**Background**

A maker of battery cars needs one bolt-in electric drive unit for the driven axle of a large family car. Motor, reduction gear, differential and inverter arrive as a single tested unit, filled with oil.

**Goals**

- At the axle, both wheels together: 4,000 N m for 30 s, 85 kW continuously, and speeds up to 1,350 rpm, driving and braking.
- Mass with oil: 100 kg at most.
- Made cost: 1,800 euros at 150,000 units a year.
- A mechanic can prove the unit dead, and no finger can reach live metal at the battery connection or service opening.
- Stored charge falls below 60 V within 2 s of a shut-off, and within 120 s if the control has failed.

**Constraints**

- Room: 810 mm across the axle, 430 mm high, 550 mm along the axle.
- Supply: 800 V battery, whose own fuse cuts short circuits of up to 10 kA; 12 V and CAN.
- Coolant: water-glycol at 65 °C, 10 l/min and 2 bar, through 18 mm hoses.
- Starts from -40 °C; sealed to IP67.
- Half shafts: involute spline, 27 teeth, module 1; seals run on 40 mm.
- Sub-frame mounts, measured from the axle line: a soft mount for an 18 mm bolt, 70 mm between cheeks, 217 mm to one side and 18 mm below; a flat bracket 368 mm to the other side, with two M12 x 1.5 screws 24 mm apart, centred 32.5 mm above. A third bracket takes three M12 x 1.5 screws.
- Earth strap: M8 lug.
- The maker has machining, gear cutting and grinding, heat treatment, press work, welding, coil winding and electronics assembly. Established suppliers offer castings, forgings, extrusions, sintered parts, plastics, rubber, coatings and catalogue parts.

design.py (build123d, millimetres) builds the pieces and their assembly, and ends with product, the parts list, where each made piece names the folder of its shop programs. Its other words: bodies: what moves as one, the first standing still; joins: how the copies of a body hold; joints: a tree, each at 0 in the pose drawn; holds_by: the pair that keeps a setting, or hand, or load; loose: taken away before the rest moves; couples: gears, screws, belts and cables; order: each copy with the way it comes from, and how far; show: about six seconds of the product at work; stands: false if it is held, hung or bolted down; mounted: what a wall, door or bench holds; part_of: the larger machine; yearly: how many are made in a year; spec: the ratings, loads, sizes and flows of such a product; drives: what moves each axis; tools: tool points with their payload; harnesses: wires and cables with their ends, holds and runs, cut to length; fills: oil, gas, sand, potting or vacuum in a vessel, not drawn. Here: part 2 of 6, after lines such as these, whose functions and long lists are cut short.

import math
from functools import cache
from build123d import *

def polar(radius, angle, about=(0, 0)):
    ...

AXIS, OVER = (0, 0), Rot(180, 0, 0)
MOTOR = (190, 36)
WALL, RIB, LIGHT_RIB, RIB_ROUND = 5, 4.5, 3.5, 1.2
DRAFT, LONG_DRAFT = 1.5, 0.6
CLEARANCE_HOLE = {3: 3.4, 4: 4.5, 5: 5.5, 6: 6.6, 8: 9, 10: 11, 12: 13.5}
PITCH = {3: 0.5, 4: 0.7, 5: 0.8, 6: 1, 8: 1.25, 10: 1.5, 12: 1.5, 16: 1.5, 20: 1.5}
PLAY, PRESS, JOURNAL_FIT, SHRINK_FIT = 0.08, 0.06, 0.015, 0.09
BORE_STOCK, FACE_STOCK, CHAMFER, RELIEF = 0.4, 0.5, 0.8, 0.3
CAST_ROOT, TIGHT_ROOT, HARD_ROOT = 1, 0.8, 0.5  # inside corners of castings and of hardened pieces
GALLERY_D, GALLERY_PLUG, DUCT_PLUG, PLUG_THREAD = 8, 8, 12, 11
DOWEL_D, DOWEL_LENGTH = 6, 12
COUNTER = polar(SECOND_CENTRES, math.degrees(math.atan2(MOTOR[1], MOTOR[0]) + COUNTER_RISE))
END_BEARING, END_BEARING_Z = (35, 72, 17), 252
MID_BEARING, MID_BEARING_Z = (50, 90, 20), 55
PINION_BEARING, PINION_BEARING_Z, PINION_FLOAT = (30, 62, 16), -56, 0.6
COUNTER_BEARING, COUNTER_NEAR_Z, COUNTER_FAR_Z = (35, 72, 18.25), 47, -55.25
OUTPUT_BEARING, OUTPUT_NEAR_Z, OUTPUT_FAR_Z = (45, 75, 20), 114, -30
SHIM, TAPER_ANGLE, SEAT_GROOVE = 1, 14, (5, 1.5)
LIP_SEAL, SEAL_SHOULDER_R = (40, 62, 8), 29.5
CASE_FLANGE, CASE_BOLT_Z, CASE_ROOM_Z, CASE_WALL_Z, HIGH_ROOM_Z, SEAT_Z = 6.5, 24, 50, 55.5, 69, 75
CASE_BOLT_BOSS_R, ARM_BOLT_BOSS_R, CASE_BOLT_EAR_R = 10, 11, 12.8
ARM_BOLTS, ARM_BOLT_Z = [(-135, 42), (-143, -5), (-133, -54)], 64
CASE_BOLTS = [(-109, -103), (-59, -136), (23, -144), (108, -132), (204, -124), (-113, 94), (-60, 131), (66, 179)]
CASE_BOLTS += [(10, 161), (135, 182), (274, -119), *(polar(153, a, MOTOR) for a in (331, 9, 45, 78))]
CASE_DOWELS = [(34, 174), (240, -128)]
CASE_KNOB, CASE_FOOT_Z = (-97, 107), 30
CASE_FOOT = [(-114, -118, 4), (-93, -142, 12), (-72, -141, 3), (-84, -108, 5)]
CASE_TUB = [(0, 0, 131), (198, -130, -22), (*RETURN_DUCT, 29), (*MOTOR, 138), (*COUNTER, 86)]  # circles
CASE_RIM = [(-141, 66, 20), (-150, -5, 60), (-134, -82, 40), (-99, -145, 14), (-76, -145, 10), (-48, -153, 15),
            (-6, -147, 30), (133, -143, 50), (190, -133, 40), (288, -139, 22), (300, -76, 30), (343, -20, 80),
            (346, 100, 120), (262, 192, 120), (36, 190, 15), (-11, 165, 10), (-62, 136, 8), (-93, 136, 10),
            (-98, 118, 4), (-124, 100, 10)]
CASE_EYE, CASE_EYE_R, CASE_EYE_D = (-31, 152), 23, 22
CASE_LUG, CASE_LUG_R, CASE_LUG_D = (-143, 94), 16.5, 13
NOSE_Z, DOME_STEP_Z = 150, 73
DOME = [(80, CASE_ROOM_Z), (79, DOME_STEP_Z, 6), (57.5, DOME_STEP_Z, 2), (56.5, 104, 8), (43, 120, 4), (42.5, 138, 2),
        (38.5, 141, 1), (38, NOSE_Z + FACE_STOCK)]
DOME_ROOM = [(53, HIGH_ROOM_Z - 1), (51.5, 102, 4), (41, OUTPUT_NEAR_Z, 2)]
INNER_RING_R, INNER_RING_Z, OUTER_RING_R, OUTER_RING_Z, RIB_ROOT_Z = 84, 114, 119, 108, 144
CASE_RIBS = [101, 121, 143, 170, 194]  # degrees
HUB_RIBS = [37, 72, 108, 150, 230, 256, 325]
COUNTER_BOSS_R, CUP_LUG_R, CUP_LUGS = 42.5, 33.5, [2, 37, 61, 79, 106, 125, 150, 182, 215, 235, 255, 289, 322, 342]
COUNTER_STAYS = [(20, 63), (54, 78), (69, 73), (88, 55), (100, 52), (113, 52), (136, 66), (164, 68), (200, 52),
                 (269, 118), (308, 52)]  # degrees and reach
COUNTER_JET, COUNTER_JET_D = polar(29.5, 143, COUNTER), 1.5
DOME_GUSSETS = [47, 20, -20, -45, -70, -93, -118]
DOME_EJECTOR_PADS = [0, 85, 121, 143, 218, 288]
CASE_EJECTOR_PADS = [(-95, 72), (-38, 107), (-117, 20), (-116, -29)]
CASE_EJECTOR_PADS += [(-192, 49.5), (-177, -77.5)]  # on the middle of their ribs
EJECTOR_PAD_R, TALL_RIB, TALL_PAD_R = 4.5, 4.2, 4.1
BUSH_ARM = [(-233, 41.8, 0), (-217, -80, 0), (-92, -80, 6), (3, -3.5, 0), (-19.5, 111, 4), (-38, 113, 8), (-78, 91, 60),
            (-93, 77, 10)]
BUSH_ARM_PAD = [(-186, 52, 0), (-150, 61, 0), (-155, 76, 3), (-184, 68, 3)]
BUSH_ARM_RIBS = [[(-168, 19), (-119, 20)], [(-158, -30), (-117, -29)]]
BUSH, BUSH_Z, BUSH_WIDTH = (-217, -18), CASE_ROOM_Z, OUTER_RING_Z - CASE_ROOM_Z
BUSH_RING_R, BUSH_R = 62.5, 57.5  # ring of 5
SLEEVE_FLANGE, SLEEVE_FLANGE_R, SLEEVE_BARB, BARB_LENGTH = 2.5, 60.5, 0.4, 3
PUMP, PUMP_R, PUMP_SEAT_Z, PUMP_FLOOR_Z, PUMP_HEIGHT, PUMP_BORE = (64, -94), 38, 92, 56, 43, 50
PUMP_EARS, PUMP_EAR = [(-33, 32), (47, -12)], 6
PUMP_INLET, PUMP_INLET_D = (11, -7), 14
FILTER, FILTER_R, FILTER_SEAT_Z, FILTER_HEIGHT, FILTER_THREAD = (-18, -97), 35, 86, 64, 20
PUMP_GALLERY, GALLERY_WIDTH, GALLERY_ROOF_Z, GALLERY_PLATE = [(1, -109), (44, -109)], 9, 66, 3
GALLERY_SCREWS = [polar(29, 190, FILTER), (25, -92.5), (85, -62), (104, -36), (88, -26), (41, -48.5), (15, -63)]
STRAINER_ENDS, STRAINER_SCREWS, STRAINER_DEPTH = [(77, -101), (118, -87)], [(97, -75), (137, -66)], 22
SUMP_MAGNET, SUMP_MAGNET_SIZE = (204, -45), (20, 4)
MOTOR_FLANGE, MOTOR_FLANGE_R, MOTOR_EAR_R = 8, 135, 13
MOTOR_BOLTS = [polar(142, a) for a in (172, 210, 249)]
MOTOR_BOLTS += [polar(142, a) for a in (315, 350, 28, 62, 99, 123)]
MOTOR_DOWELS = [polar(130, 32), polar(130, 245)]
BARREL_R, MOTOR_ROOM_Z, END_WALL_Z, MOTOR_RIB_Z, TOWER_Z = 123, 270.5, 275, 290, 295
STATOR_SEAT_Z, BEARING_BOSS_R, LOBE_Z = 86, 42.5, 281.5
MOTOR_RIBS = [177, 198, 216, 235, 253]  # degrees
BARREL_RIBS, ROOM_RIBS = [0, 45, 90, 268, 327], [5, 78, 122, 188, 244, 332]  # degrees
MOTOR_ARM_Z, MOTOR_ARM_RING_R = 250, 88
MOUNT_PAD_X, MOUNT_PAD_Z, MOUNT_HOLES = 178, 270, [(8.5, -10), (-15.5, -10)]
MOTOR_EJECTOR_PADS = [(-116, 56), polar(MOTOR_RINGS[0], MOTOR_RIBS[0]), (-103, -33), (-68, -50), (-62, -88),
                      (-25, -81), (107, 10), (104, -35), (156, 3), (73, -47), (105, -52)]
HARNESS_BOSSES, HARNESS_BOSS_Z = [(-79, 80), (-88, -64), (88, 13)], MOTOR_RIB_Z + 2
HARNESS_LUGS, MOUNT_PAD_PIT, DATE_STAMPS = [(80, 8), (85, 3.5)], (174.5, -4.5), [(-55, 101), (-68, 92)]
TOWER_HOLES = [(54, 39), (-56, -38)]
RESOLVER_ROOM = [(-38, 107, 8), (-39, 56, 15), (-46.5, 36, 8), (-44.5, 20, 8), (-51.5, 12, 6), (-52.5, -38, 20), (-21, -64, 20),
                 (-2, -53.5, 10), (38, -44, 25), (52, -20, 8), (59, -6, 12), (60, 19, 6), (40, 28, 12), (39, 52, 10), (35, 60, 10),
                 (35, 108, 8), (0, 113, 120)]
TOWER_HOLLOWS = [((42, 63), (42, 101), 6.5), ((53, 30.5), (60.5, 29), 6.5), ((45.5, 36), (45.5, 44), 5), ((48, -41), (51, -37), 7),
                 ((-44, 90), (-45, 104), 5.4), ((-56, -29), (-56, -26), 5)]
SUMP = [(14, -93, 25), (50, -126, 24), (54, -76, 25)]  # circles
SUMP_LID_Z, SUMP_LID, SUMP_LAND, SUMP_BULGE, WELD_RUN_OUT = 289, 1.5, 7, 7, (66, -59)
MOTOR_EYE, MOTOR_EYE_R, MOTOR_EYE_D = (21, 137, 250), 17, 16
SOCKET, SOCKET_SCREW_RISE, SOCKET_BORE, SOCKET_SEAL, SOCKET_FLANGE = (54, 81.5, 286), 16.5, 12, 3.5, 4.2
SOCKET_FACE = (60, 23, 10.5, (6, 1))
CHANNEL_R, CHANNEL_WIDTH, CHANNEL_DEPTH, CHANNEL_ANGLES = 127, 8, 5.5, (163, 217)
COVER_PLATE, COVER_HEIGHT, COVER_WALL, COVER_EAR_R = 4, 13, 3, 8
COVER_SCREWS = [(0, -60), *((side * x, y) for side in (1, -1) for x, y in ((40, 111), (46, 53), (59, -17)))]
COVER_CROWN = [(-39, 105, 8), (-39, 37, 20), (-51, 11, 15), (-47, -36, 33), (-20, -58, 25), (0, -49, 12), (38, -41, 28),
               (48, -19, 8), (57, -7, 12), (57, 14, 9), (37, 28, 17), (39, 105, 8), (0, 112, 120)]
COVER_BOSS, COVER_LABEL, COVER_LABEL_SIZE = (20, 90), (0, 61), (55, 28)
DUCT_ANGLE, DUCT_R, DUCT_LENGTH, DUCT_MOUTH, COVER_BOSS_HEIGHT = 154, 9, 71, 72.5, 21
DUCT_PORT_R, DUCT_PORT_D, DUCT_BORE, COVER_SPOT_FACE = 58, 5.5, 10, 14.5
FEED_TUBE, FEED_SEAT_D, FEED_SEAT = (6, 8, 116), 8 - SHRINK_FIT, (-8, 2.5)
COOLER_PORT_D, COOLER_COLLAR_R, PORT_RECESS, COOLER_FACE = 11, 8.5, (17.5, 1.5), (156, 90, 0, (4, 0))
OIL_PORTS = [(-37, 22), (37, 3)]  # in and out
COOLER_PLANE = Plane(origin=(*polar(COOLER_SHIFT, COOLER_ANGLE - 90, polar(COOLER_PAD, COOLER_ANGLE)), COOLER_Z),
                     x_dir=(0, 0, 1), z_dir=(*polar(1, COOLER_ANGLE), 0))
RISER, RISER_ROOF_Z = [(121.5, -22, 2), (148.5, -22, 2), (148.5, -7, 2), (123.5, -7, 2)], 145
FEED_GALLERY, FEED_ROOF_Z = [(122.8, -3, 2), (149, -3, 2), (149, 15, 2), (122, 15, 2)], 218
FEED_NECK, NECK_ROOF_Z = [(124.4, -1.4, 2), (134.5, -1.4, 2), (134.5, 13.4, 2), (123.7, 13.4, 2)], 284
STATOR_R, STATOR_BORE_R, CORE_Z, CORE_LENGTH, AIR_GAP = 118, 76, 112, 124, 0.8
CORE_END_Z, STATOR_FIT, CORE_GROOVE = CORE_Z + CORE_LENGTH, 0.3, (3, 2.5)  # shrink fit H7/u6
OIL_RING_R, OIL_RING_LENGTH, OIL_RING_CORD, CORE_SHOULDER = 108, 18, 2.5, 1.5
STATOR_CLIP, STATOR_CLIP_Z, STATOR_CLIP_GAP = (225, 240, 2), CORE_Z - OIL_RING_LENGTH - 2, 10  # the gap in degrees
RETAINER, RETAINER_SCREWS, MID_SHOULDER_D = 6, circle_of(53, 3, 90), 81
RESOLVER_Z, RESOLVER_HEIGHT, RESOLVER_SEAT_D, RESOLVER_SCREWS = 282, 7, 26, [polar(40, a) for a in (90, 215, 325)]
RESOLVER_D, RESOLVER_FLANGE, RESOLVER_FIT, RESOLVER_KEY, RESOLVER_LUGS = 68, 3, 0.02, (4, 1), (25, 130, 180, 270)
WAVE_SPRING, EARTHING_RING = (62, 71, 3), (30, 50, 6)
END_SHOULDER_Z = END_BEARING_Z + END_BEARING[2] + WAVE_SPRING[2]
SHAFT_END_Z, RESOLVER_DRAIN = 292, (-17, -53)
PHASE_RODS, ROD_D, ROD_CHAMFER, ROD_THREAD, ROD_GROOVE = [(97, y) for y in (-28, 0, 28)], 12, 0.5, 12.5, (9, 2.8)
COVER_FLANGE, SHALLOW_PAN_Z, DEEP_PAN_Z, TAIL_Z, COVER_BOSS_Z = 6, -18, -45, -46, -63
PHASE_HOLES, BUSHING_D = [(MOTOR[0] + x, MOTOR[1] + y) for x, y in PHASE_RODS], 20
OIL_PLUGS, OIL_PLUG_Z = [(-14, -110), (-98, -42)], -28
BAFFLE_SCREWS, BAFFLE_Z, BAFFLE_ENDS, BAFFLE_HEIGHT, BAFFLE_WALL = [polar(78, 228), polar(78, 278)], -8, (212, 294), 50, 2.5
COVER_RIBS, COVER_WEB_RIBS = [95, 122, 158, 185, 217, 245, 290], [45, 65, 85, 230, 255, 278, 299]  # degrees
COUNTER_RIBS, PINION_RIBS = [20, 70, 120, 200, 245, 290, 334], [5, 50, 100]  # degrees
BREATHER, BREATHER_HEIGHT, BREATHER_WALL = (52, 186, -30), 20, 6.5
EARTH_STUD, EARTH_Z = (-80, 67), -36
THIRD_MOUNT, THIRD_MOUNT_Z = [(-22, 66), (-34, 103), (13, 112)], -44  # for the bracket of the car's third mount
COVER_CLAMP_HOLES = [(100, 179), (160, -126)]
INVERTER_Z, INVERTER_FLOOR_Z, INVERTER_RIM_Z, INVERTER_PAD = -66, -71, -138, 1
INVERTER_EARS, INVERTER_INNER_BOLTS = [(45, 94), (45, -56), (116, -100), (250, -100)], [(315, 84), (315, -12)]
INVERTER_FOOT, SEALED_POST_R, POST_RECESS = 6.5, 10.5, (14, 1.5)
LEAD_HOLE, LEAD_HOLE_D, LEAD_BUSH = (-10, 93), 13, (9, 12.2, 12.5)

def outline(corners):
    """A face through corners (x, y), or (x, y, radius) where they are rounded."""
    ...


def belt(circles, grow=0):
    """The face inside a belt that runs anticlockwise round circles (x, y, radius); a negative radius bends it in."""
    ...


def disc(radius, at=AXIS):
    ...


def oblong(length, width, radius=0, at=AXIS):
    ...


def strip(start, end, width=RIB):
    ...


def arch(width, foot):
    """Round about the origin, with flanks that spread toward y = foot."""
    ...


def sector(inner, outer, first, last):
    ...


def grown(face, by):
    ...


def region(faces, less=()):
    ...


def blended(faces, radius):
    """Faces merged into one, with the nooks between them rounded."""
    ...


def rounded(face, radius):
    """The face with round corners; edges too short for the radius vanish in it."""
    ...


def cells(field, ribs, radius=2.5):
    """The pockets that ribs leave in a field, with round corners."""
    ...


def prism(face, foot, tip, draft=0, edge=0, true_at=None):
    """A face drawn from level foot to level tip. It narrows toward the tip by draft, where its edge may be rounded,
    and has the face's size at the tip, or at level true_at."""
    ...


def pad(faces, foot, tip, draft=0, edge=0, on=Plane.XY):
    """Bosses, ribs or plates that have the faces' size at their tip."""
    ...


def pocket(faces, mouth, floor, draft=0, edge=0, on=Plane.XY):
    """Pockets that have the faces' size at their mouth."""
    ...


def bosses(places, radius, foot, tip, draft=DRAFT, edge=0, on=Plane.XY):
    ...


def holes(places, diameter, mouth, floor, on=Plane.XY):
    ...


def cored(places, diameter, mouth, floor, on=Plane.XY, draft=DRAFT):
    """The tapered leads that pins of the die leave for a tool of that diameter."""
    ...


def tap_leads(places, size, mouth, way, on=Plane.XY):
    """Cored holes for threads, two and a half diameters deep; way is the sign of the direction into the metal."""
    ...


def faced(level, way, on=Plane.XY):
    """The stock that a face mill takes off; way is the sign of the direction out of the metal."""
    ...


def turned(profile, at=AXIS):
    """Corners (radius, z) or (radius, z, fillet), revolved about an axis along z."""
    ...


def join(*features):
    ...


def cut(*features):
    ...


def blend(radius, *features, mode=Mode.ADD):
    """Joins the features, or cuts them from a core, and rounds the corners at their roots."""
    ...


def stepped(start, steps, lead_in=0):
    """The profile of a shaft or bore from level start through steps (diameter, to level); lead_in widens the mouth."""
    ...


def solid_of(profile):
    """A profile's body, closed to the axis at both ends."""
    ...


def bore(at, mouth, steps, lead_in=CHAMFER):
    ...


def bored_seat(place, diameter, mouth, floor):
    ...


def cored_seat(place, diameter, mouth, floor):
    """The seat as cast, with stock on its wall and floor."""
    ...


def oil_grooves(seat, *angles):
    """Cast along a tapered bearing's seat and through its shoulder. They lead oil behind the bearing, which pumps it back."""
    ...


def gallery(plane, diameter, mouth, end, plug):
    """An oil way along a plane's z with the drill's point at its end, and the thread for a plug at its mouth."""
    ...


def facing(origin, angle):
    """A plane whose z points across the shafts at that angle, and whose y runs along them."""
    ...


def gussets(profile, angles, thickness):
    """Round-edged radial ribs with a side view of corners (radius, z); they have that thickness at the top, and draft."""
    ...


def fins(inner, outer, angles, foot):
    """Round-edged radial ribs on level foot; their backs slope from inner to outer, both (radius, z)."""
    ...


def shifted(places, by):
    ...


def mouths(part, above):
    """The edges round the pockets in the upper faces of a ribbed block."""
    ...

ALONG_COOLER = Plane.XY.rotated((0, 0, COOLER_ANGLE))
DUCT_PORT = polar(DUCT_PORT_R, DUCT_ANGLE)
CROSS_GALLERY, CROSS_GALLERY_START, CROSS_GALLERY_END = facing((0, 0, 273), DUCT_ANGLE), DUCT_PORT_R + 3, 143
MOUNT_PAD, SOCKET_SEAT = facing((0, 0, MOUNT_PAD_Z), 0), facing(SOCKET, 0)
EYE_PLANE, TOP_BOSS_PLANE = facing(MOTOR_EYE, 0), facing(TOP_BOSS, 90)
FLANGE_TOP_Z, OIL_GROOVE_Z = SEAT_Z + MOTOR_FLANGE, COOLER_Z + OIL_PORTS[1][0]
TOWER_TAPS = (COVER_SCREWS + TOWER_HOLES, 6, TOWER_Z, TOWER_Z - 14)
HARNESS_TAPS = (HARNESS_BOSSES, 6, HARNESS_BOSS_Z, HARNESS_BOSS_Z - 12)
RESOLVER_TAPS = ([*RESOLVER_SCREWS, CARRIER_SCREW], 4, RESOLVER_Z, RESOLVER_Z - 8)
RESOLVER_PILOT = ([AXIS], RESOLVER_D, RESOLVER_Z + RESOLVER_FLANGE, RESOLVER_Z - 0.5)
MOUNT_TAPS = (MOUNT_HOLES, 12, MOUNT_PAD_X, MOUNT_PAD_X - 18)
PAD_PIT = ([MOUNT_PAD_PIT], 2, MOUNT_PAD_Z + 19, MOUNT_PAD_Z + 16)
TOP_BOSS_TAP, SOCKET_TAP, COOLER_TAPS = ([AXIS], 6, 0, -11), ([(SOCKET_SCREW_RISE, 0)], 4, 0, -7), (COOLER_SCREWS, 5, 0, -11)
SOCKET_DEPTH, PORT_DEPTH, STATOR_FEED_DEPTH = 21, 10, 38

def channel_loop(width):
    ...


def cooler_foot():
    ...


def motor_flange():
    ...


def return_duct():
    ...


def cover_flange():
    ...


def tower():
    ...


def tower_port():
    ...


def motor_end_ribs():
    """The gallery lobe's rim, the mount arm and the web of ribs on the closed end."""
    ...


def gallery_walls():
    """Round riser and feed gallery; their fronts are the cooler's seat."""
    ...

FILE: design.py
def lifting_eye():
    with BuildPart() as eye:
        join(pad(belt([(0, 0, MOTOR_EYE_R), (-24, 8, 10), (-24, -14, 10)]), -6, 6, on=EYE_PLANE))
        add(pad(oblong(8, 90), -35, MOTOR_EYE_R + 1, 1, on=facing(MOTOR_EYE, 90)), mode=Mode.INTERSECT)
        fillet(eye.edges(Select.NEW), RIB_ROUND)
    return eye.part


def resolver_room():
    """Four lugs are bored to centre the resolver."""
    lugs = [oblong(5, 9, 1.5, (RESOLVER_D / 2 + 1.8, 0)).rotate(Axis.Z, angle) for angle in RESOLVER_LUGS]
    with BuildPart() as room:
        join(pocket(outline(RESOLVER_ROOM), TOWER_Z + FACE_STOCK, END_WALL_Z, DRAFT, CAST_ROOT))
        blend(CAST_ROOT, bosses(RESOLVER_TAPS[0], 4.5, MOTOR_ROOM_Z, RESOLVER_Z),
              bosses([AXIS], 30, MOTOR_ROOM_Z, END_SHOULDER_Z + EARTHING_RING[2], 3),
              pad(lugs, MOTOR_ROOM_Z, RESOLVER_PILOT[2], DRAFT), mode=Mode.SUBTRACT)
    return room.part


@cache
def motor_room():
    """The core of the barrel, round the bearing's boss, its gussets and the stops of the crown oil ring."""
    seat_r, crown_r, bearing_r = STATOR_R - 0.3, STATOR_R - CORE_SHOULDER - 0.3, END_BEARING[1] / 2 - BORE_STOCK
    stop_z, boss_z, shoulder_z = (z - FACE_STOCK for z in (CORE_END_Z + OIL_RING_LENGTH, END_BEARING_Z, END_SHOULDER_Z))
    with BuildPart() as room:
        join(turned([(0, SEAT_Z - 1), (seat_r + 1.6, SEAT_Z - 1), (seat_r + 1.3, STATOR_SEAT_Z - 3), (seat_r, STATOR_SEAT_Z + 1),
                     (crown_r, CORE_END_Z), (crown_r - 0.35, MOTOR_ROOM_Z, 2), (BEARING_BOSS_R + 0.5, MOTOR_ROOM_Z, 1.5),
                     (BEARING_BOSS_R, boss_z), (bearing_r, boss_z), (bearing_r - 0.4, shoulder_z, CAST_ROOT), (0, shoulder_z)]))
        blend(
            CAST_ROOT,
            fins((40, 256), (68, 267.5), ROOM_RIBS, END_WALL_Z),
            pad([oblong(8, 4, 1.5, (crown_r, 0)).rotate(Axis.Z, angle) for angle in ROOM_RIBS], END_WALL_Z, stop_z, DRAFT),
            bosses([AXIS], 4.9, BARREL_R, DUCT_PORT_R - 7, 0, 4, on=CROSS_GALLERY),
            mode=Mode.SUBTRACT,
        )
    return room.part


def motor_cores():
    """What the moving half of the die leaves free: motor room, return duct, galleries, and hollows under the heavy places."""
    return [
        motor_room(), *pocket(return_duct(), SEAT_Z - 1, 262, LONG_DRAFT),
        *pocket(outline(RISER), SEAT_Z - 1, RISER_ROOF_Z, LONG_DRAFT, CAST_ROOT, on=ALONG_COOLER),
        *pocket(outline(FEED_GALLERY), SEAT_Z - 1, FEED_ROOF_Z, LONG_DRAFT, on=ALONG_COOLER),
        *pocket(outline(FEED_NECK), FEED_ROOF_Z - 1, NECK_ROOF_Z, LONG_DRAFT, CAST_ROOT, on=ALONG_COOLER),
        *pocket([strip(*hollow) for hollow in TOWER_HOLLOWS], MOTOR_ROOM_Z - 1, TOWER_Z - 4, 2, CAST_ROOT),
    ]


def oil_chamber():
    return pocket(belt(SUMP, -SUMP_LAND), MOTOR_RIB_Z + 1, 258, 1, 3)[0]


@cache
def motor_housing_casting():
    barrel_rib = [(115, FLANGE_TOP_Z - 3), (132.5, FLANGE_TOP_Z - 3), (130, 192, 10), (115, 212)]
    channel = sector(CHANNEL_R - CHANNEL_WIDTH / 2, CHANNEL_R + CHANNEL_WIDTH / 2, CHANNEL_ANGLES[0], CHANNEL_ANGLES[1] + 2)
    boss_ends = prism(oblong(40, 60, 0, (173, 0)), MOTOR_ARM_Z, END_WALL_Z, 3)
    joint_z, tower_z = SEAT_Z - FACE_STOCK, TOWER_Z + FACE_STOCK
    with BuildPart() as casting:
        join(turned([(0, joint_z), (BARREL_R + 2, joint_z), (BARREL_R, END_WALL_Z, 9), (0, END_WALL_Z)]))
        blend(2, pad(belt(SUMP), joint_z, SUMP_LID_Z + FACE_STOCK, LONG_DRAFT))
        blend(
            CAST_ROOT,
            # Flange, lifting eye and the boss beside it
            pad(motor_flange(), FLANGE_TOP_Z, joint_z, DRAFT),
            lifting_eye(),
            bosses([AXIS], 6.5, -18, 0, 2, 1, on=TOP_BOSS_PLANE),
        )
        blend(CAST_ROOT, gussets(barrel_rib, BARREL_RIBS, LIGHT_RIB))
        blend(TIGHT_ROOT, gallery_walls())
        join(motor_end_ribs())
        join(
            pad(tower(), MOTOR_ROOM_Z + 1, tower_z, 1),
            # Shoulder ribs, the cross gallery's bead, ejector pads and harness bosses
            pad([strip(polar(108, a), polar(119, a), 3.5) for a in MOTOR_RIBS[1:]], 266, 281, 3, RIB_ROUND),
            pad(strip(DUCT_PORT, polar(118, DUCT_ANGLE), 9.6), MOTOR_ROOM_Z + 1, 278, DRAFT, 4.5),
            bosses(MOTOR_EJECTOR_PADS, EJECTOR_PAD_R, MOTOR_ROOM_Z - 2, MOTOR_RIB_Z + 1.5, 1),
            bosses(HARNESS_BOSSES, 7.5, MOTOR_ROOM_Z, HARNESS_BOSS_Z, 1, 1),
            pad([strip(HARNESS_BOSSES[2], lug, LIGHT_RIB) for lug in HARNESS_LUGS], END_WALL_Z - 1, HARNESS_BOSS_Z - 1.2, 1, 1),
            # Mount pad, and the boss of the gallery plug
            pad(oblong(42, 37, 9, (-3.5, 0)), 170.3, MOUNT_PAD_X + FACE_STOCK, DRAFT, 2, on=MOUNT_PAD),
            [boss & boss_ends for boss in pad([arch(16, -10).translate(hole) for hole in MOUNT_HOLES], 171, 150, on=MOUNT_PAD)],
            bosses([AXIS], 6, 137, CROSS_GALLERY_END, 28, on=CROSS_GALLERY),
        )
        cut(resolver_room(), motor_cores())
        cut(
            oil_chamber(),
            pocket(belt(SUMP, 0.4), tower_z, SUMP_LID_Z + FACE_STOCK, DRAFT),
            pocket(blended([rounded(channel, 3), *channel_loop(CHANNEL_WIDTH)], 2), joint_z, SEAT_Z + CHANNEL_DEPTH, 3, CAST_ROOT),
            pocket(tower_port(), tower_z, CROSS_GALLERY.origin.Z - 1, DRAFT),
            pocket([disc(LEAD_HOLE_D / 2, LEAD_HOLE), disc(3.5, RESOLVER_DRAIN)], END_WALL_Z, MOTOR_ROOM_Z - 1, 3),
            # The seats of the die's date stamps, and cored holes
            pocket([disc(3.5, stamp) for stamp in DATE_STAMPS], MOTOR_RIB_Z, MOTOR_RIB_Z - 0.5, 10),
            cored([AXIS], EARTHING_RING[1], END_SHOULDER_Z - 1, RESOLVER_Z),
            bosses(MOTOR_BOLTS, CLEARANCE_HOLE[10] / 2, joint_z, FLANGE_TOP_Z, 3),
            cored(COVER_SCREWS + TOWER_HOLES, 5, tower_z, END_WALL_Z + 2.5, draft=LONG_DRAFT),
            cored(HARNESS_BOSSES, 5, HARNESS_BOSS_Z, END_WALL_Z + 1, draft=LONG_DRAFT),
            cored([AXIS], 5, 0, -15, on=TOP_BOSS_PLANE),
            cored(MOUNT_HOLES, 10.5, MOUNT_PAD_X + FACE_STOCK, 155, on=MOUNT_PAD),
        )
    return casting.part


def stator_seat():
    """The turned bore as corners (radius, z): circlip groove, oil groove, the core's shoulder and the crown oil ring's seat."""
    clip_r, crown_r = STATOR_CLIP[1] / 2, STATOR_R - CORE_SHOULDER
    grooves = [(STATOR_CLIP_Z, STATOR_CLIP_Z + STATOR_CLIP[2]), (OIL_GROOVE_Z - 6, OIL_GROOVE_Z + 6)]
    return [(STATOR_R, SEAT_Z), *(corner for a, b in grooves for corner in ((STATOR_R, a), (clip_r, a), (clip_r, b), (STATOR_R, b))),
            (STATOR_R, CORE_END_Z), (crown_r + 0.5, CORE_END_Z), (crown_r, CORE_END_Z + 1.5), (crown_r, CORE_END_Z + OIL_RING_LENGTH)]


def end_bearing_seat():
    return stepped(END_BEARING_Z, [(END_BEARING[1] + 0.02, END_SHOULDER_Z), (EARTHING_RING[1], RESOLVER_Z)], 0.8)


@cache
def make_motor_housing():
    stop_z = CORE_END_Z + OIL_RING_LENGTH
    with BuildPart() as housing:
        add(motor_housing_casting(), clean=False)
        cut(
            # Both joints, the mount pad, and the seats of sump lid, signal socket and cooler
            faced(SEAT_Z, -1), faced(TOWER_Z, 1), faced(MOUNT_PAD_X, 1, on=MOUNT_PAD),
            pocket(belt(SUMP, 0.5), TOWER_Z, SUMP_LID_Z),
            pocket(oblong(*SOCKET_FACE), 3, 0, on=SOCKET_SEAT),
            pocket(oblong(*COOLER_FACE), 5, 0, on=COOLER_PLANE),
            # Bores of stator and bearing, dowels, and the resolver's pilot
            turned([(0, SEAT_Z), *stator_seat(), (100, stop_z), (100, END_BEARING_Z), (0, END_BEARING_Z)]),
            turned(end_bearing_seat()),
            holes(MOTOR_DOWELS, DOWEL_D, SEAT_Z, FLANGE_TOP_Z),
            holes(*RESOLVER_PILOT),
            # Closed end, mount pad, eye and socket
            holes(*TOWER_TAPS), holes(*HARNESS_TAPS), holes(*RESOLVER_TAPS),
            holes(*MOUNT_TAPS, on=MOUNT_PAD), holes(*PAD_PIT),
            holes([AXIS], MOTOR_EYE_D, 7, -7, on=EYE_PLANE),
            holes(*TOP_BOSS_TAP, on=TOP_BOSS_PLANE),
            SOCKET_SEAT * bored_seat(AXIS, SOCKET_BORE, 0, -SOCKET_DEPTH),
            holes(*SOCKET_TAP, on=SOCKET_SEAT),
            # The cooler's screws and ports, the stator's feed, and the cross gallery to the end cover
            holes(*COOLER_TAPS, on=COOLER_PLANE),
            holes(OIL_PORTS, PORT_RECESS[0], 0, -PORT_RECESS[1], on=COOLER_PLANE),
            holes(OIL_PORTS, COOLER_PORT_D, 0, -PORT_DEPTH, on=COOLER_PLANE),
            holes(OIL_PORTS[1:], GALLERY_D, -2 * PORT_DEPTH, -STATOR_FEED_DEPTH, on=COOLER_PLANE),
            gallery(CROSS_GALLERY, DUCT_PORT_D, CROSS_GALLERY_END, CROSS_GALLERY_START, GALLERY_PLUG),
        )
    return housing.part


COVER_DUCT = facing((0, 0, 9), DUCT_ANGLE)
COVER_BOSS_TAP = ([COVER_BOSS], 6, COVER_BOSS_HEIGHT, COVER_BOSS_HEIGHT - 10)
DUCT_TAP = ([AXIS], DUCT_PLUG, DUCT_MOUTH, DUCT_MOUTH - PLUG_THREAD)


def duct_core():
    return pocket(disc(DUCT_BORE / 2), DUCT_MOUTH + FACE_STOCK, -4, 1, 2, on=COVER_DUCT)[0]


@cache
def end_cover_casting():
    label = oblong(*COVER_LABEL_SIZE, 2.5, COVER_LABEL)
    facet = Plane(origin=(*polar(10, -40), 15.5), z_dir=(*polar(0.25, -40), 1))
    duct_end, roof = polar(DUCT_LENGTH - DUCT_R, DUCT_ANGLE), COVER_HEIGHT - COVER_WALL
    collar = arch(2 * DUCT_R, -COVER_DUCT.origin.Z - FACE_STOCK)
    with BuildPart() as room:
        join(pocket(grown(outline(COVER_CROWN), -2), -FACE_STOCK, roof, 8, 2.5))
        blend(1.5, pad(strip(AXIS, duct_end, 2 * DUCT_R - 3), roof + 1, 1.5, 5, 4),
              bosses([COVER_BOSS], 5, roof + 1, 6, 5, 2), mode=Mode.SUBTRACT)
    with BuildPart() as casting:
        join(pad(cover_flange(), -FACE_STOCK, COVER_PLATE, 3, 1))
        blend(1.5, pad(outline(COVER_CROWN), COVER_PLATE - 1, COVER_HEIGHT, 8, 5))
        blend(2.5, bosses([AXIS], 16, COVER_HEIGHT - 1, 17, 20, 2.5), bosses([COVER_BOSS], 7, roof, COVER_BOSS_HEIGHT, 3, 1.5))
        blend(1, pad(strip(polar(6, DUCT_ANGLE), duct_end, 2 * DUCT_R - 1), 0, 18.5, 2, 8))
        join(pad(collar, DUCT_LENGTH - 11, DUCT_MOUTH + FACE_STOCK, on=COVER_DUCT))
        blend(0.6, pad(label, COVER_HEIGHT - 1, COVER_HEIGHT + 1.2, 5))
        cut(
            room.part,
            pocket(grown(label, -1.2), COVER_HEIGHT + 1.2, COVER_HEIGHT, 5, 0.6),
            pocket(disc(16), 0, 8, on=facet)[0] & prism(disc(20), COVER_HEIGHT + 0.5, 25),
            tap_leads([COVER_BOSS], 6, COVER_BOSS_HEIGHT, -1),
        )
        blend(1, pocket(disc(6.3), 5, FEED_SEAT[0], DRAFT, 0.8))
        cut(duct_core(), cored([AXIS], FEED_SEAT_D, FEED_SEAT[0], FEED_SEAT[1] - FACE_STOCK))
    return casting.part


@cache
def make_end_cover():
    with BuildPart() as cover:
        add(end_cover_casting())
        cut(
            pocket(region([disc(130)], [disc(20)]), -FACE_STOCK, 0),
            pocket(oblong(24, 24), DUCT_MOUTH + 1, DUCT_MOUTH, on=COVER_DUCT),
            holes(COVER_SCREWS, COVER_SPOT_FACE, COVER_HEIGHT, COVER_PLATE),
            holes(COVER_SCREWS, CLEARANCE_HOLE[6], COVER_PLATE, 0),
            holes(*COVER_BOSS_TAP),
            holes(*DUCT_TAP, on=COVER_DUCT),
            holes([DUCT_PORT], DUCT_PORT_D, 0, COVER_DUCT.origin.Z),
            bore(AXIS, FEED_SEAT[0], [(FEED_SEAT_D, FEED_SEAT[1]), (DUCT_PORT_D, COVER_DUCT.origin.Z)], 0.3),
        )
    return cover.part


@cache
def make_sump_lid(trim=0):
    """Pressed from sheet; it shuts the oil chamber at the end of the return duct."""
    slope, margin = 35, 16
    inside = belt(SUMP, -margin - SUMP_LID * math.tan(math.radians(45 - slope / 2)))
    with BuildPart() as lid:
        join(
            pad(belt(SUMP, trim), 0, SUMP_LID),
            pad(belt(SUMP, -margin), SUMP_LID, SUMP_LID + SUMP_BULGE, slope, 2 * SUMP_LID),
        )
        fillet(mouths(lid.part, SUMP_LID - 0.1), SUMP_LID)
        cut(prism(inside, 0, SUMP_BULGE, slope, SUMP_LID))
        fillet(lid.faces().sort_by(Axis.Z)[0].inner_wires()[0].edges(), 2 * SUMP_LID)
        cut(pocket(disc(2.5, WELD_RUN_OUT), SUMP_LID, SUMP_LID - 0.3))
    return lid.part


# ======== Gear case and gear cover

AT_MOTOR = Plane(origin=(*MOTOR, 0))
CHANNEL_FEED = polar(CHANNEL_R, CHANNEL_ANGLES[1], MOTOR)
GALLERIES = [PUMP_GALLERY, (FILTER, CHANNEL_FEED)]
PUMP_POSTS, MOTOR_POSTS = shifted(PUMP_EARS, PUMP), shifted(MOTOR_BOLTS, MOTOR)
RETAINER_Z = MID_BEARING_Z + MID_BEARING[2]
# Machined seats: place, diameter, mouth and floor
CASE_SEATS = [(AXIS, OUTPUT_BEARING[1] - PRESS, OUTPUT_NEAR_Z, OUTPUT_NEAR_Z + OUTPUT_BEARING[2]),
              (COUNTER, COUNTER_BEARING[1] - PRESS, CASE_ROOM_Z, COUNTER_NEAR_Z + COUNTER_BEARING[2])]
NOSE_SEAT, ROTOR_SEAT = (AXIS, LIP_SEAL[1], NOSE_Z, NOSE_Z - LIP_SEAL[2] - 1), (MOTOR, MID_BEARING[1], RETAINER_Z, MID_BEARING_Z)
PUMP_SEAT = (PUMP, PUMP_BORE, PUMP_SEAT_Z, PUMP_FLOOR_Z)
BUSH_SEAT = ([BUSH], 2 * BUSH_R, OUTER_RING_Z, BUSH_Z - 1)
BARB_RECESS = ([BUSH], 2 * BUSH_R + 1.6, OUTER_RING_Z, OUTER_RING_Z - BARB_LENGTH)
MOTOR_TAPS = (MOTOR_POSTS, 10, SEAT_Z, SEAT_Z - 19.3)
PUMP_TAPS = (PUMP_POSTS, 6, PUMP_SEAT_Z, PUMP_SEAT_Z - 14)
FILTER_TAP = ([FILTER], FILTER_THREAD, FILTER_SEAT_Z, FILTER_SEAT_Z - 15)
GALLERY_LAND, GALLERY_CUTTER = GALLERY_WIDTH + 2 * RIB, 20
ROOF_TAPS = (GALLERY_SCREWS + STRAINER_SCREWS, 5, CASE_ROOM_Z, CASE_ROOM_Z + 11)


def case_rim(*lugs):
    return blended([outline(CASE_RIM), *(disc(CASE_BOLT_EAR_R, bolt) for bolt in CASE_BOLTS + ARM_BOLTS), *lugs], 5)

def output_ribs():
    """The dome over the differential, with its web of ribs and the bush arm."""
    half = TALL_RIB / 2
    rings = [sector(INNER_RING_R - half, INNER_RING_R + half, 70, 235), sector(OUTER_RING_R - half, OUTER_RING_R + half, 140, 235)]
    spokes = [strip(AXIS, polar(OUTER_RING_R, angle), TALL_RIB) for angle in CASE_RIBS]
    fan = [*rings, *spokes, *(strip(*rib, RIB) for rib in BUSH_ARM_RIBS), disc(BUSH_R + 4, BUSH), disc(40)]
    block = blended([outline(BUSH_ARM), disc(BUSH_RING_R, BUSH), disc(30), rounded(sector(20, INNER_RING_R + half, 81, 110), 2)], 2)
    pockets = cells([grown(block, -TALL_RIB)], fan, 1.8)
    with BuildPart() as ribs:
        join(prism(block, BUSH_Z, NOSE_Z, LONG_DRAFT, true_at=OUTER_RING_Z))
        add(solid_of([(25, RIB_ROOT_Z), (INNER_RING_R, INNER_RING_Z, 4), (OUTER_RING_R, OUTER_RING_Z, 8), (300, OUTER_RING_Z), (300, 0)]),
            mode=Mode.INTERSECT)
        fillet(ribs.edges(Select.NEW), RIB_ROUND)
        cut([prism(cell, NOSE_Z, CASE_WALL_Z, LONG_DRAFT, TIGHT_ROOT, true_at=OUTER_RING_Z) for cell in pockets])
        fillet(mouths(ribs.part, OUTER_RING_Z - 0.1), RIB_ROUND)
    with BuildPart() as dome:
        join(solid_of(DOME), pad(disc(INNER_RING_R) & grown(block, -1.5), CASE_ROOM_Z, DOME_STEP_Z))
        cut(pad(sector(61, INNER_RING_R, 232, 420), CASE_ROOM_Z, SEAT_Z))  # room for the seats of filter, pump and motor
        blend(TIGHT_ROOT, ribs.part, gussets([(38, 100), (56, 100), (55, 108, 4), (38, 142)], DOME_GUSSETS, LIGHT_RIB))
    return dome.part


def motor_seat():
    return blended([disc(MOTOR_FLANGE_R), *(disc(9.5, bolt) for bolt in MOTOR_BOLTS), belt(SUMP, 2.5), cooler_foot(),
                    disc(54, (COUNTER[0] - MOTOR[0], COUNTER[1] - MOTOR[1]))], 1.5)


def rotor_hub():
    return blended([disc(MID_BEARING[1] / 2 + WALL), *(disc(7, screw) for screw in RETAINER_SCREWS)], 2).translate(MOTOR)


def high_rooms():
    """Pockets in the gear room's roof, under the motor's seat and the dome's step, between bosses, galleries and ribs.
    Stays of full depth tie the countershaft's boss to the walls round it."""
    under_motor = [face.translate(MOTOR) for face in (disc(MOTOR_FLANGE_R - RIB), belt(SUMP, -2), grown(cooler_foot(), -RIB))]
    ribs = [strip(MOTOR, polar(MOTOR_FLANGE_R, angle, MOTOR), 4) for angle in HUB_RIBS]
    ribs += [strip(COUNTER, polar(reach, angle, COUNTER)) for angle, reach in COUNTER_STAYS]
    kept = [rotor_hub(), *ribs, disc(COUNTER_BOSS_R, COUNTER) - disc(54.6, MOTOR), disc(32, FILTER), strip(*GALLERIES[1], GALLERY_LAND),
            *(disc(8.5, post) for post in MOTOR_POSTS[:2]), *(disc(5, screw) for screw in GALLERY_SCREWS[3:])]
    field = blended([disc(74.5), sector(60, 79, 82, 220), disc(49.5, COUNTER), *under_motor], 2)
    return [grown(room, 2) for room in region([grown(field, -2)], [grown(face, 2) for face in kept])]


def cup_room():
    """The hollow behind the countershaft's bearing, whose cup stops on lugs."""
    lugs = [strip(polar(CUP_LUG_R, angle, COUNTER), polar(COUNTER_BOSS_R, angle, COUNTER), RIB + 3) for angle in CUP_LUGS]
    return grown(region([disc(33.6, COUNTER)], lugs)[0], 1.5)


def gallery_seat(width, ear):
    return region([*(strip(*way, width) for way in GALLERIES), *(disc(ear / 2, screw) for screw in GALLERY_SCREWS)])


def gear_room():
    stock = pad(gallery_seat(GALLERY_LAND, 11), CASE_ROOM_Z + 1, CASE_ROOM_Z - FACE_STOCK)
    bays = [disc(30, FILTER), *(strip((x + 13.5, y), (x + 28, y), 8) for x, y in ARM_BOLTS)]
    rooms = [*pocket(belt(CASE_TUB, -WALL - 0.5), -FACE_STOCK, CASE_ROOM_Z, 1, 3), *pocket(bays, -FACE_STOCK, CASE_ROOM_Z, 1)]
    return [room - stock for room in rooms]


@cache
def case_cores():
    """What the moving half of the die leaves free: gear room, differential room, galleries, and hollows under the heavy places."""
    joint_z = -FACE_STOCK
    with BuildPart() as rooms:
        join(pocket(high_rooms(), CASE_ROOM_Z - 4, HIGH_ROOM_Z, 1, CAST_ROOT))
        cut(bosses(MOTOR_DOWELS, 5.5, SEAT_Z, SEAT_Z - DOWEL_LENGTH + 1, 3, 1, on=AT_MOTOR),
            bosses(STRAINER_SCREWS[1:], 4.3, SEAT_Z, CASE_ROOM_Z, 1))
    return [
        *gear_room(), *rooms.solids(), solid_of(DOME_ROOM), *(cored_seat(*seat) for seat in CASE_SEATS),
        *oil_grooves(CASE_SEATS[0], *DOME_EJECTOR_PADS[1:3]),
        *pocket(disc(33.5), OUTPUT_NEAR_Z + 1, DIFF_TOP_Z + 2.5, 5, CAST_ROOT),
        *pocket(cup_room(), CASE_ROOM_Z + 14, HIGH_ROOM_Z + 1.5, DRAFT, CAST_ROOT),
        *pocket([strip(*way, GALLERY_WIDTH) for way in GALLERIES], CASE_ROOM_Z - 1, GALLERY_ROOF_Z, DRAFT, 3),
        *pocket([strip((x, y), (0.85 * x, 0.85 * y), 12) for x, y in MOTOR_BOLTS[3:8]], joint_z, CASE_ROOM_Z, 1, 2, on=AT_MOTOR),
        *pocket([disc(2.2, polar(132.5, angle)) for angle in (169.5, 212.5)], CASE_ROOM_Z - 1, GALLERY_ROOF_Z, DRAFT, on=AT_MOTOR),
        *pocket(disc(3.5, PUMP_POSTS[1]), CASE_ROOM_Z - 2, PUMP_SEAT_Z - 20, DRAFT),
        *pocket([disc(6.5, CASE_KNOB), rounded(grown(outline([corner[:2] for corner in CASE_FOOT]), -4), 1.5)],
                joint_z, CASE_FOOT_Z - RIB, DRAFT),
    ]


@cache
def gear_case_casting():
    lugs = [disc(CASE_EYE_R, CASE_EYE), strip(CASE_LUG, (-124, 78), 2 * CASE_LUG_R), disc(13.5, CASE_KNOB)]
    pump_seat = blended([disc(30, PUMP), *(strip(PUMP, post, 4) for post in PUMP_POSTS), *(disc(6, post) for post in PUMP_POSTS)], 1.5)
    windows = [return_duct(), strip(PHASE_RODS[0], PHASE_RODS[2], 30), rounded(sector(102, 117, 262, 298), 5)]
    pump_bead, filter_bead = pad([strip(*way, GALLERY_WIDTH + 7) for way in GALLERIES], CASE_ROOM_Z, GALLERY_ROOF_Z + 4, DRAFT, 6)
    seat_z, pump_z, filter_z = (z + FACE_STOCK for z in (SEAT_Z, PUMP_SEAT_Z, FILTER_SEAT_Z))
    with BuildPart() as casting:
        join(pad(case_rim(*lugs), -FACE_STOCK, CASE_FLANGE, DRAFT, 1.5))
        blend(1.5, pad(belt(CASE_TUB, -1.5), 0, CASE_WALL_Z, 1, 5), solid_of(DOME[:2]))
        blend(TIGHT_ROOT, pad(motor_seat(), 1, seat_z, LONG_DRAFT, on=AT_MOTOR), bosses([FILTER], FILTER_R - 1.5, 1, filter_z, LONG_DRAFT))
        blend(TIGHT_ROOT, pad(pump_seat, 1, pump_z, LONG_DRAFT), bosses(CASE_BOLTS, CASE_BOLT_BOSS_R, 1, CASE_BOLT_Z, 1), pump_bead)
        cut(pocket(disc(STATOR_R + 2.3, MOTOR), seat_z, HIGH_ROOM_Z + WALL, 55),
            pocket(disc(27.5, FILTER), filter_z, CASE_WALL_Z, 1, CAST_ROOT))
        join(
            pad([disc(11, CASE_KNOB), outline(CASE_FOOT)], 1, CASE_FOOT_Z, DRAFT, 2.5),
            pad(rotor_hub(), HIGH_ROOM_Z + 1, seat_z, 3),
            # The filter's middle boss, the bead over its gallery, and the bosses of the screws under the roof
            bosses([FILTER], 14, CASE_ROOM_Z, filter_z, 1),
            filter_bead,
            bosses([*GALLERY_SCREWS[:3], STRAINER_SCREWS[0]], 4.5, CASE_ROOM_Z, CASE_ROOM_Z + 15, DRAFT, 2),
            # Dome, bush arm and ejector pads
            output_ribs(),
            pad(outline(BUSH_ARM_PAD), HIGH_ROOM_Z, 74, DRAFT, 1.5),
            pad([arch(16, -24).rotate(Axis.Z, 90).translate(bolt) for bolt in ARM_BOLTS], 1, CASE_ROOM_Z + 1),
            bosses(ARM_BOLTS, ARM_BOLT_BOSS_R, CASE_ROOM_Z + 1, ARM_BOLT_Z),
            bosses(CASE_EJECTOR_PADS, TALL_PAD_R, CASE_ROOM_Z, OUTER_RING_Z + 2, LONG_DRAFT),
            bosses([polar(42, angle) for angle in DOME_EJECTOR_PADS], TALL_PAD_R, OUTER_RING_Z, RIB_ROOT_Z - 2, 1),
        )
        cut(
            case_cores(),
            [cored_seat(*seat) for seat in (NOSE_SEAT, ROTOR_SEAT, PUMP_SEAT)],
            cored([AXIS], 2 * SEAL_SHOULDER_R, DIFF_TOP_Z - 1, NOSE_Z),
            pocket(disc(BUSH_R - 0.3, BUSH), OUTER_RING_Z + 2, BUSH_Z, LONG_DRAFT),
            # Windows for the rotor, oil and phase rods, and cored holes
            pocket([*windows, disc(CHANNEL_WIDTH / 2, polar(CHANNEL_R, CHANNEL_ANGLES[1]))], seat_z, GALLERY_ROOF_Z - 3, DRAFT, on=AT_MOTOR),
            pocket([disc(MID_SHOULDER_D / 2, MOTOR), disc(PUMP_INLET_D / 2, *shifted([PUMP_INLET], PUMP))], PUMP_FLOOR_Z + 1, CASE_ROOM_Z, 3),
            pocket([disc(CASE_EYE_D / 2, CASE_EYE), disc(CASE_LUG_D / 2, CASE_LUG)], CASE_FLANGE, -FACE_STOCK, 3),
            pocket(disc(10.3, SUMP_MAGNET), HIGH_ROOM_Z, HIGH_ROOM_Z + 1.5, 5),
            bosses(CASE_BOLTS, CLEARANCE_HOLE[8] / 2, -FACE_STOCK, CASE_BOLT_Z),
            bosses(ARM_BOLTS, CLEARANCE_HOLE[8] / 2, -FACE_STOCK, ARM_BOLT_Z, LONG_DRAFT),
            bosses(RETAINER_SCREWS, CLEARANCE_HOLE[6] / 2, CASE_ROOM_Z, RETAINER_Z + FACE_STOCK, 1, on=AT_MOTOR),
            cored(MOTOR_DOWELS, DOWEL_D, seat_z, SEAT_Z - DOWEL_LENGTH / 2, on=AT_MOTOR),
            cored(MOTOR_POSTS, 8.5, seat_z, SEAT_Z - 21),
            cored(PUMP_POSTS, 5, pump_z, PUMP_SEAT_Z - 15.5),
            cored([FILTER], FILTER_THREAD - PITCH[FILTER_THREAD], filter_z, CASE_WALL_Z),
            cored(GALLERY_SCREWS[:3] + STRAINER_SCREWS, 4.2, CASE_ROOM_Z - FACE_STOCK, CASE_ROOM_Z + 11.5),
            cored(GALLERY_SCREWS[3:], 4.2, CASE_ROOM_Z - FACE_STOCK, HIGH_ROOM_Z - 1),
        )
    return casting.part


@cache
def make_gear_case():
    with BuildPart() as case:
        add(gear_case_casting(), clean=False)
        cut(
            # Joint, nose, and the faces for gallery plate, motor, pump and filter
            faced(0, -1), faced(NOSE_Z, 1),
            pad(gallery_seat(GALLERY_CUTTER, GALLERY_CUTTER), 0, CASE_ROOM_Z),
            pad(grown(motor_seat(), 0.3), SEAT_Z, SEAT_Z + 1, on=AT_MOTOR),
            pad([disc(31, PUMP), *(strip(PUMP, post, 14) for post in PUMP_POSTS)], PUMP_SEAT_Z, PUMP_SEAT_Z + 1),
            pad(disc(FILTER_R, FILTER), FILTER_SEAT_Z, FILTER_SEAT_Z + 1),
            # Seats, dowels and threads
            [bored_seat(*seat) for seat in (*CASE_SEATS, NOSE_SEAT, ROTOR_SEAT, PUMP_SEAT)],
            holes(*BUSH_SEAT), holes(*BARB_RECESS),
            holes([AXIS], 2 * SEAL_SHOULDER_R, OUTPUT_NEAR_Z, NOSE_Z),
            holes(CASE_DOWELS, DOWEL_D, 0, CASE_FLANGE),
            holes(MOTOR_DOWELS, DOWEL_D, SEAT_Z, SEAT_Z - DOWEL_LENGTH / 2 - 1, on=AT_MOTOR),
            holes(*MOTOR_TAPS), holes(*PUMP_TAPS), holes(*FILTER_TAP), holes(*ROOF_TAPS),
            # A jet from the feed gallery oils the countershaft's bearing, and through it the second mesh
            holes([COUNTER_JET], COUNTER_JET_D, SEAT_Z, HIGH_ROOM_Z),
        )
    return case.part


def gallery_plate_outline():
    way = Edge.make_line(*GALLERIES[1])
    ears = [strip(screw, tuple(way.closest_points(screw)[0])[:2], 15) for screw in GALLERY_SCREWS]
    return blended([*(strip(*way, GALLERY_LAND) for way in GALLERIES), outline([FILTER, *PUMP_GALLERY, (34, -70)]), *ears], 4)


@cache
def make_gallery_plate():
    """It shuts the galleries from pump to filter and from filter to motor, and lies on a faced seat with liquid sealant."""
    with BuildPart() as plate:
        join(pad(gallery_plate_outline(), 0, GALLERY_PLATE))
        cut(holes(GALLERY_SCREWS, CLEARANCE_HOLE[5], 0, GALLERY_PLATE))
    return plate.part


BREATHER_SEAT = facing(BREATHER, 90)
# Machined seats: place, diameter, mouth and floor
COVER_SEATS = [(AXIS, OUTPUT_BEARING[1] - PRESS, SHALLOW_PAN_Z + WALL + 2, OUTPUT_FAR_Z - SHIM),
               (COUNTER, COUNTER_BEARING[1] - PRESS, DEEP_PAN_Z + WALL, COUNTER_FAR_Z - SHIM),
               (MOTOR, PINION_BEARING[1] - PRESS / 2, DEEP_PAN_Z + WALL, PINION_BEARING_Z - PINION_FLOAT)]
TAIL_SEAT = (AXIS, LIP_SEAL[1], TAIL_Z, TAIL_Z + LIP_SEAL[2] + 1)
DEEP_PAN = [(*COUNTER, 86), (MOTOR[0], MOTOR[1] - 4, 46), (*PHASE_HOLES[0], 22), (*PHASE_HOLES[2], 22)]  # circles
CASE_BOLT_TAPS = (CASE_BOLTS + ARM_BOLTS, 8, 0, -18.5)
INVERTER_TAPS = (INVERTER_EARS + INVERTER_INNER_BOLTS, 8, INVERTER_Z, INVERTER_Z + 20.5)
THIRD_MOUNT_TAPS = (THIRD_MOUNT, 12, THIRD_MOUNT_Z, THIRD_MOUNT_Z + 22)
OIL_PLUG_TAPS = (OIL_PLUGS, 16, OIL_PLUG_Z, SHALLOW_PAN_Z + WALL + 3)
BAFFLE_TAPS = (BAFFLE_SCREWS, 5, BAFFLE_Z, BAFFLE_Z - 11.5)
EARTH_TAP, BREATHER_TAP = ([EARTH_STUD], 8, EARTH_Z, EARTH_Z + 17), ([AXIS], 10, 0, -BREATHER_WALL - 4)


def cover_room():
    roof_z = SHALLOW_PAN_Z + WALL
    with BuildPart() as room:
        join(pocket(belt(CASE_TUB, -WALL - 0.5), FACE_STOCK, roof_z, 2, 2),
             pocket(belt(DEEP_PAN, -WALL - 1), 0, DEEP_PAN_Z + WALL, DRAFT, 2))
        blend(CAST_ROOT, bosses([AXIS], 42, roof_z - 1, roof_z + 2), bosses(BAFFLE_SCREWS, 5, roof_z - 1, BAFFLE_Z), mode=Mode.SUBTRACT)
    return room.part


@cache
def gear_cover_casting():
    posts = INVERTER_EARS + INVERTER_INNER_BOLTS
    tubes = blended([*(disc(13, hole) for hole in PHASE_HOLES), strip(PHASE_HOLES[0], PHASE_HOLES[2], 2)], 1.5)
    roof_z, (vent_x, vent_y, _) = SHALLOW_PAN_Z + WALL, BREATHER
    tail_z, post_z, plug_z, earth_z = (z - FACE_STOCK for z in (TAIL_Z, INVERTER_Z, OIL_PLUG_Z, EARTH_Z))
    with BuildPart() as casting:
        join(pad(case_rim(), FACE_STOCK, -COVER_FLANGE, DRAFT, 1.5))
        blend(1.5, pad(belt(CASE_TUB, -1), 0, SHALLOW_PAN_Z, DRAFT, 6))
        blend(1.5, pad(belt(DEEP_PAN, -2.5), -1, DEEP_PAN_Z, DRAFT, 6),
              solid_of([(45.5, -1), (45, -37, 4), (36, -37, 1.5), (35.5, tail_z)]))
        # Bosses of bearings, phases and bolts, and the breather's chamber
        blend(CAST_ROOT, pad([disc(40.5, COUNTER), disc(35.5, MOTOR), tubes], -31, COVER_BOSS_Z, 1, 1.5),
              bosses(CASE_BOLTS + ARM_BOLTS, 7, -1, -25, DRAFT, 2))
        blend(0.6, pad(oblong(20, 60, 3, (vent_x, vent_y + BORE_STOCK - 30)), -1, DEEP_PAN_Z + 3, LONG_DRAFT, 2))
        blend(
            CAST_ROOT,
            fins((38, -31), (120, -21), COVER_RIBS, -14),
            pad([strip(polar(36, a, MOTOR), polar(126, a, MOTOR), LIGHT_RIB) for a in COVER_WEB_RIBS], -14, -32, 2, RIB_ROUND),
            [Pos(COUNTER) * fin for fin in fins((36, -60), (72, -48.5), COUNTER_RIBS, -41)],
            [Pos(MOTOR) * fin for fin in fins((31, -60), (62, -48.5), PINION_RIBS, -41)],
            bosses(INVERTER_EARS, 7.5, -1, post_z, LONG_DRAFT),
            bosses(INVERTER_INNER_BOLTS, SEALED_POST_R, -1, post_z, LONG_DRAFT),
            bosses(THIRD_MOUNT, 11, -14, THIRD_MOUNT_Z - FACE_STOCK),
            bosses(OIL_PLUGS, 12, -14, plug_z),
            bosses([EARTH_STUD], 8, -14, earth_z),
            bosses(COVER_CLAMP_HOLES, 10, -1, -12, DRAFT, 1.5),
            bosses(BAFFLE_SCREWS, 4.5, -14, BAFFLE_Z - 17, DRAFT, 2),
        )
        cut(
            # Gear room, the breather's chamber, and the hollows under the inverter's posts
            cover_room(),
            pocket(oblong(13, 60, 3, (vent_x, vent_y - BREATHER_WALL - 29.5)), FACE_STOCK, DEEP_PAN_Z + 7, 1, 1),
            pocket([disc(5.2 if post in INVERTER_EARS else 7, post) for post in posts], FACE_STOCK, INVERTER_Z + 27, DRAFT, 2),
            pocket([disc(7.5, hole) for hole in COVER_CLAMP_HOLES], FACE_STOCK, -8, 3, CAST_ROOT),
            # Seats and cored holes
            [cored_seat(*seat) for seat in (*COVER_SEATS, TAIL_SEAT)],
            oil_grooves(COVER_SEATS[0], *COVER_RIBS[:2]), oil_grooves(COVER_SEATS[1], COUNTER_RIBS[1]),
            pocket([disc(30, COUNTER), disc(27, MOTOR)], DEEP_PAN_Z, COVER_BOSS_Z + 4, DRAFT, 1.5),
            cored([AXIS], 2 * SEAL_SHOULDER_R, OUTPUT_FAR_Z, tail_z),
            pocket([disc(BUSHING_D / 2 - FACE_STOCK, hole) for hole in PHASE_HOLES], DEEP_PAN_Z + WALL, COVER_BOSS_Z, 1),
            cored(CASE_BOLTS + ARM_BOLTS, 6.8, FACE_STOCK, -20.5),
            cored(posts, 6.8, post_z, INVERTER_Z + 22),
            cored([EARTH_STUD], 6.8, earth_z, EARTH_Z + 18.5),
            cored(THIRD_MOUNT, 10.5, THIRD_MOUNT_Z - FACE_STOCK, SHALLOW_PAN_Z),
            cored(COVER_CLAMP_HOLES, 7, -8, -12),
            cored(OIL_PLUGS, 14.5, roof_z, plug_z),
            cored(BAFFLE_SCREWS, 4.2, BAFFLE_Z, BAFFLE_Z - 11),
        )
    return casting.part
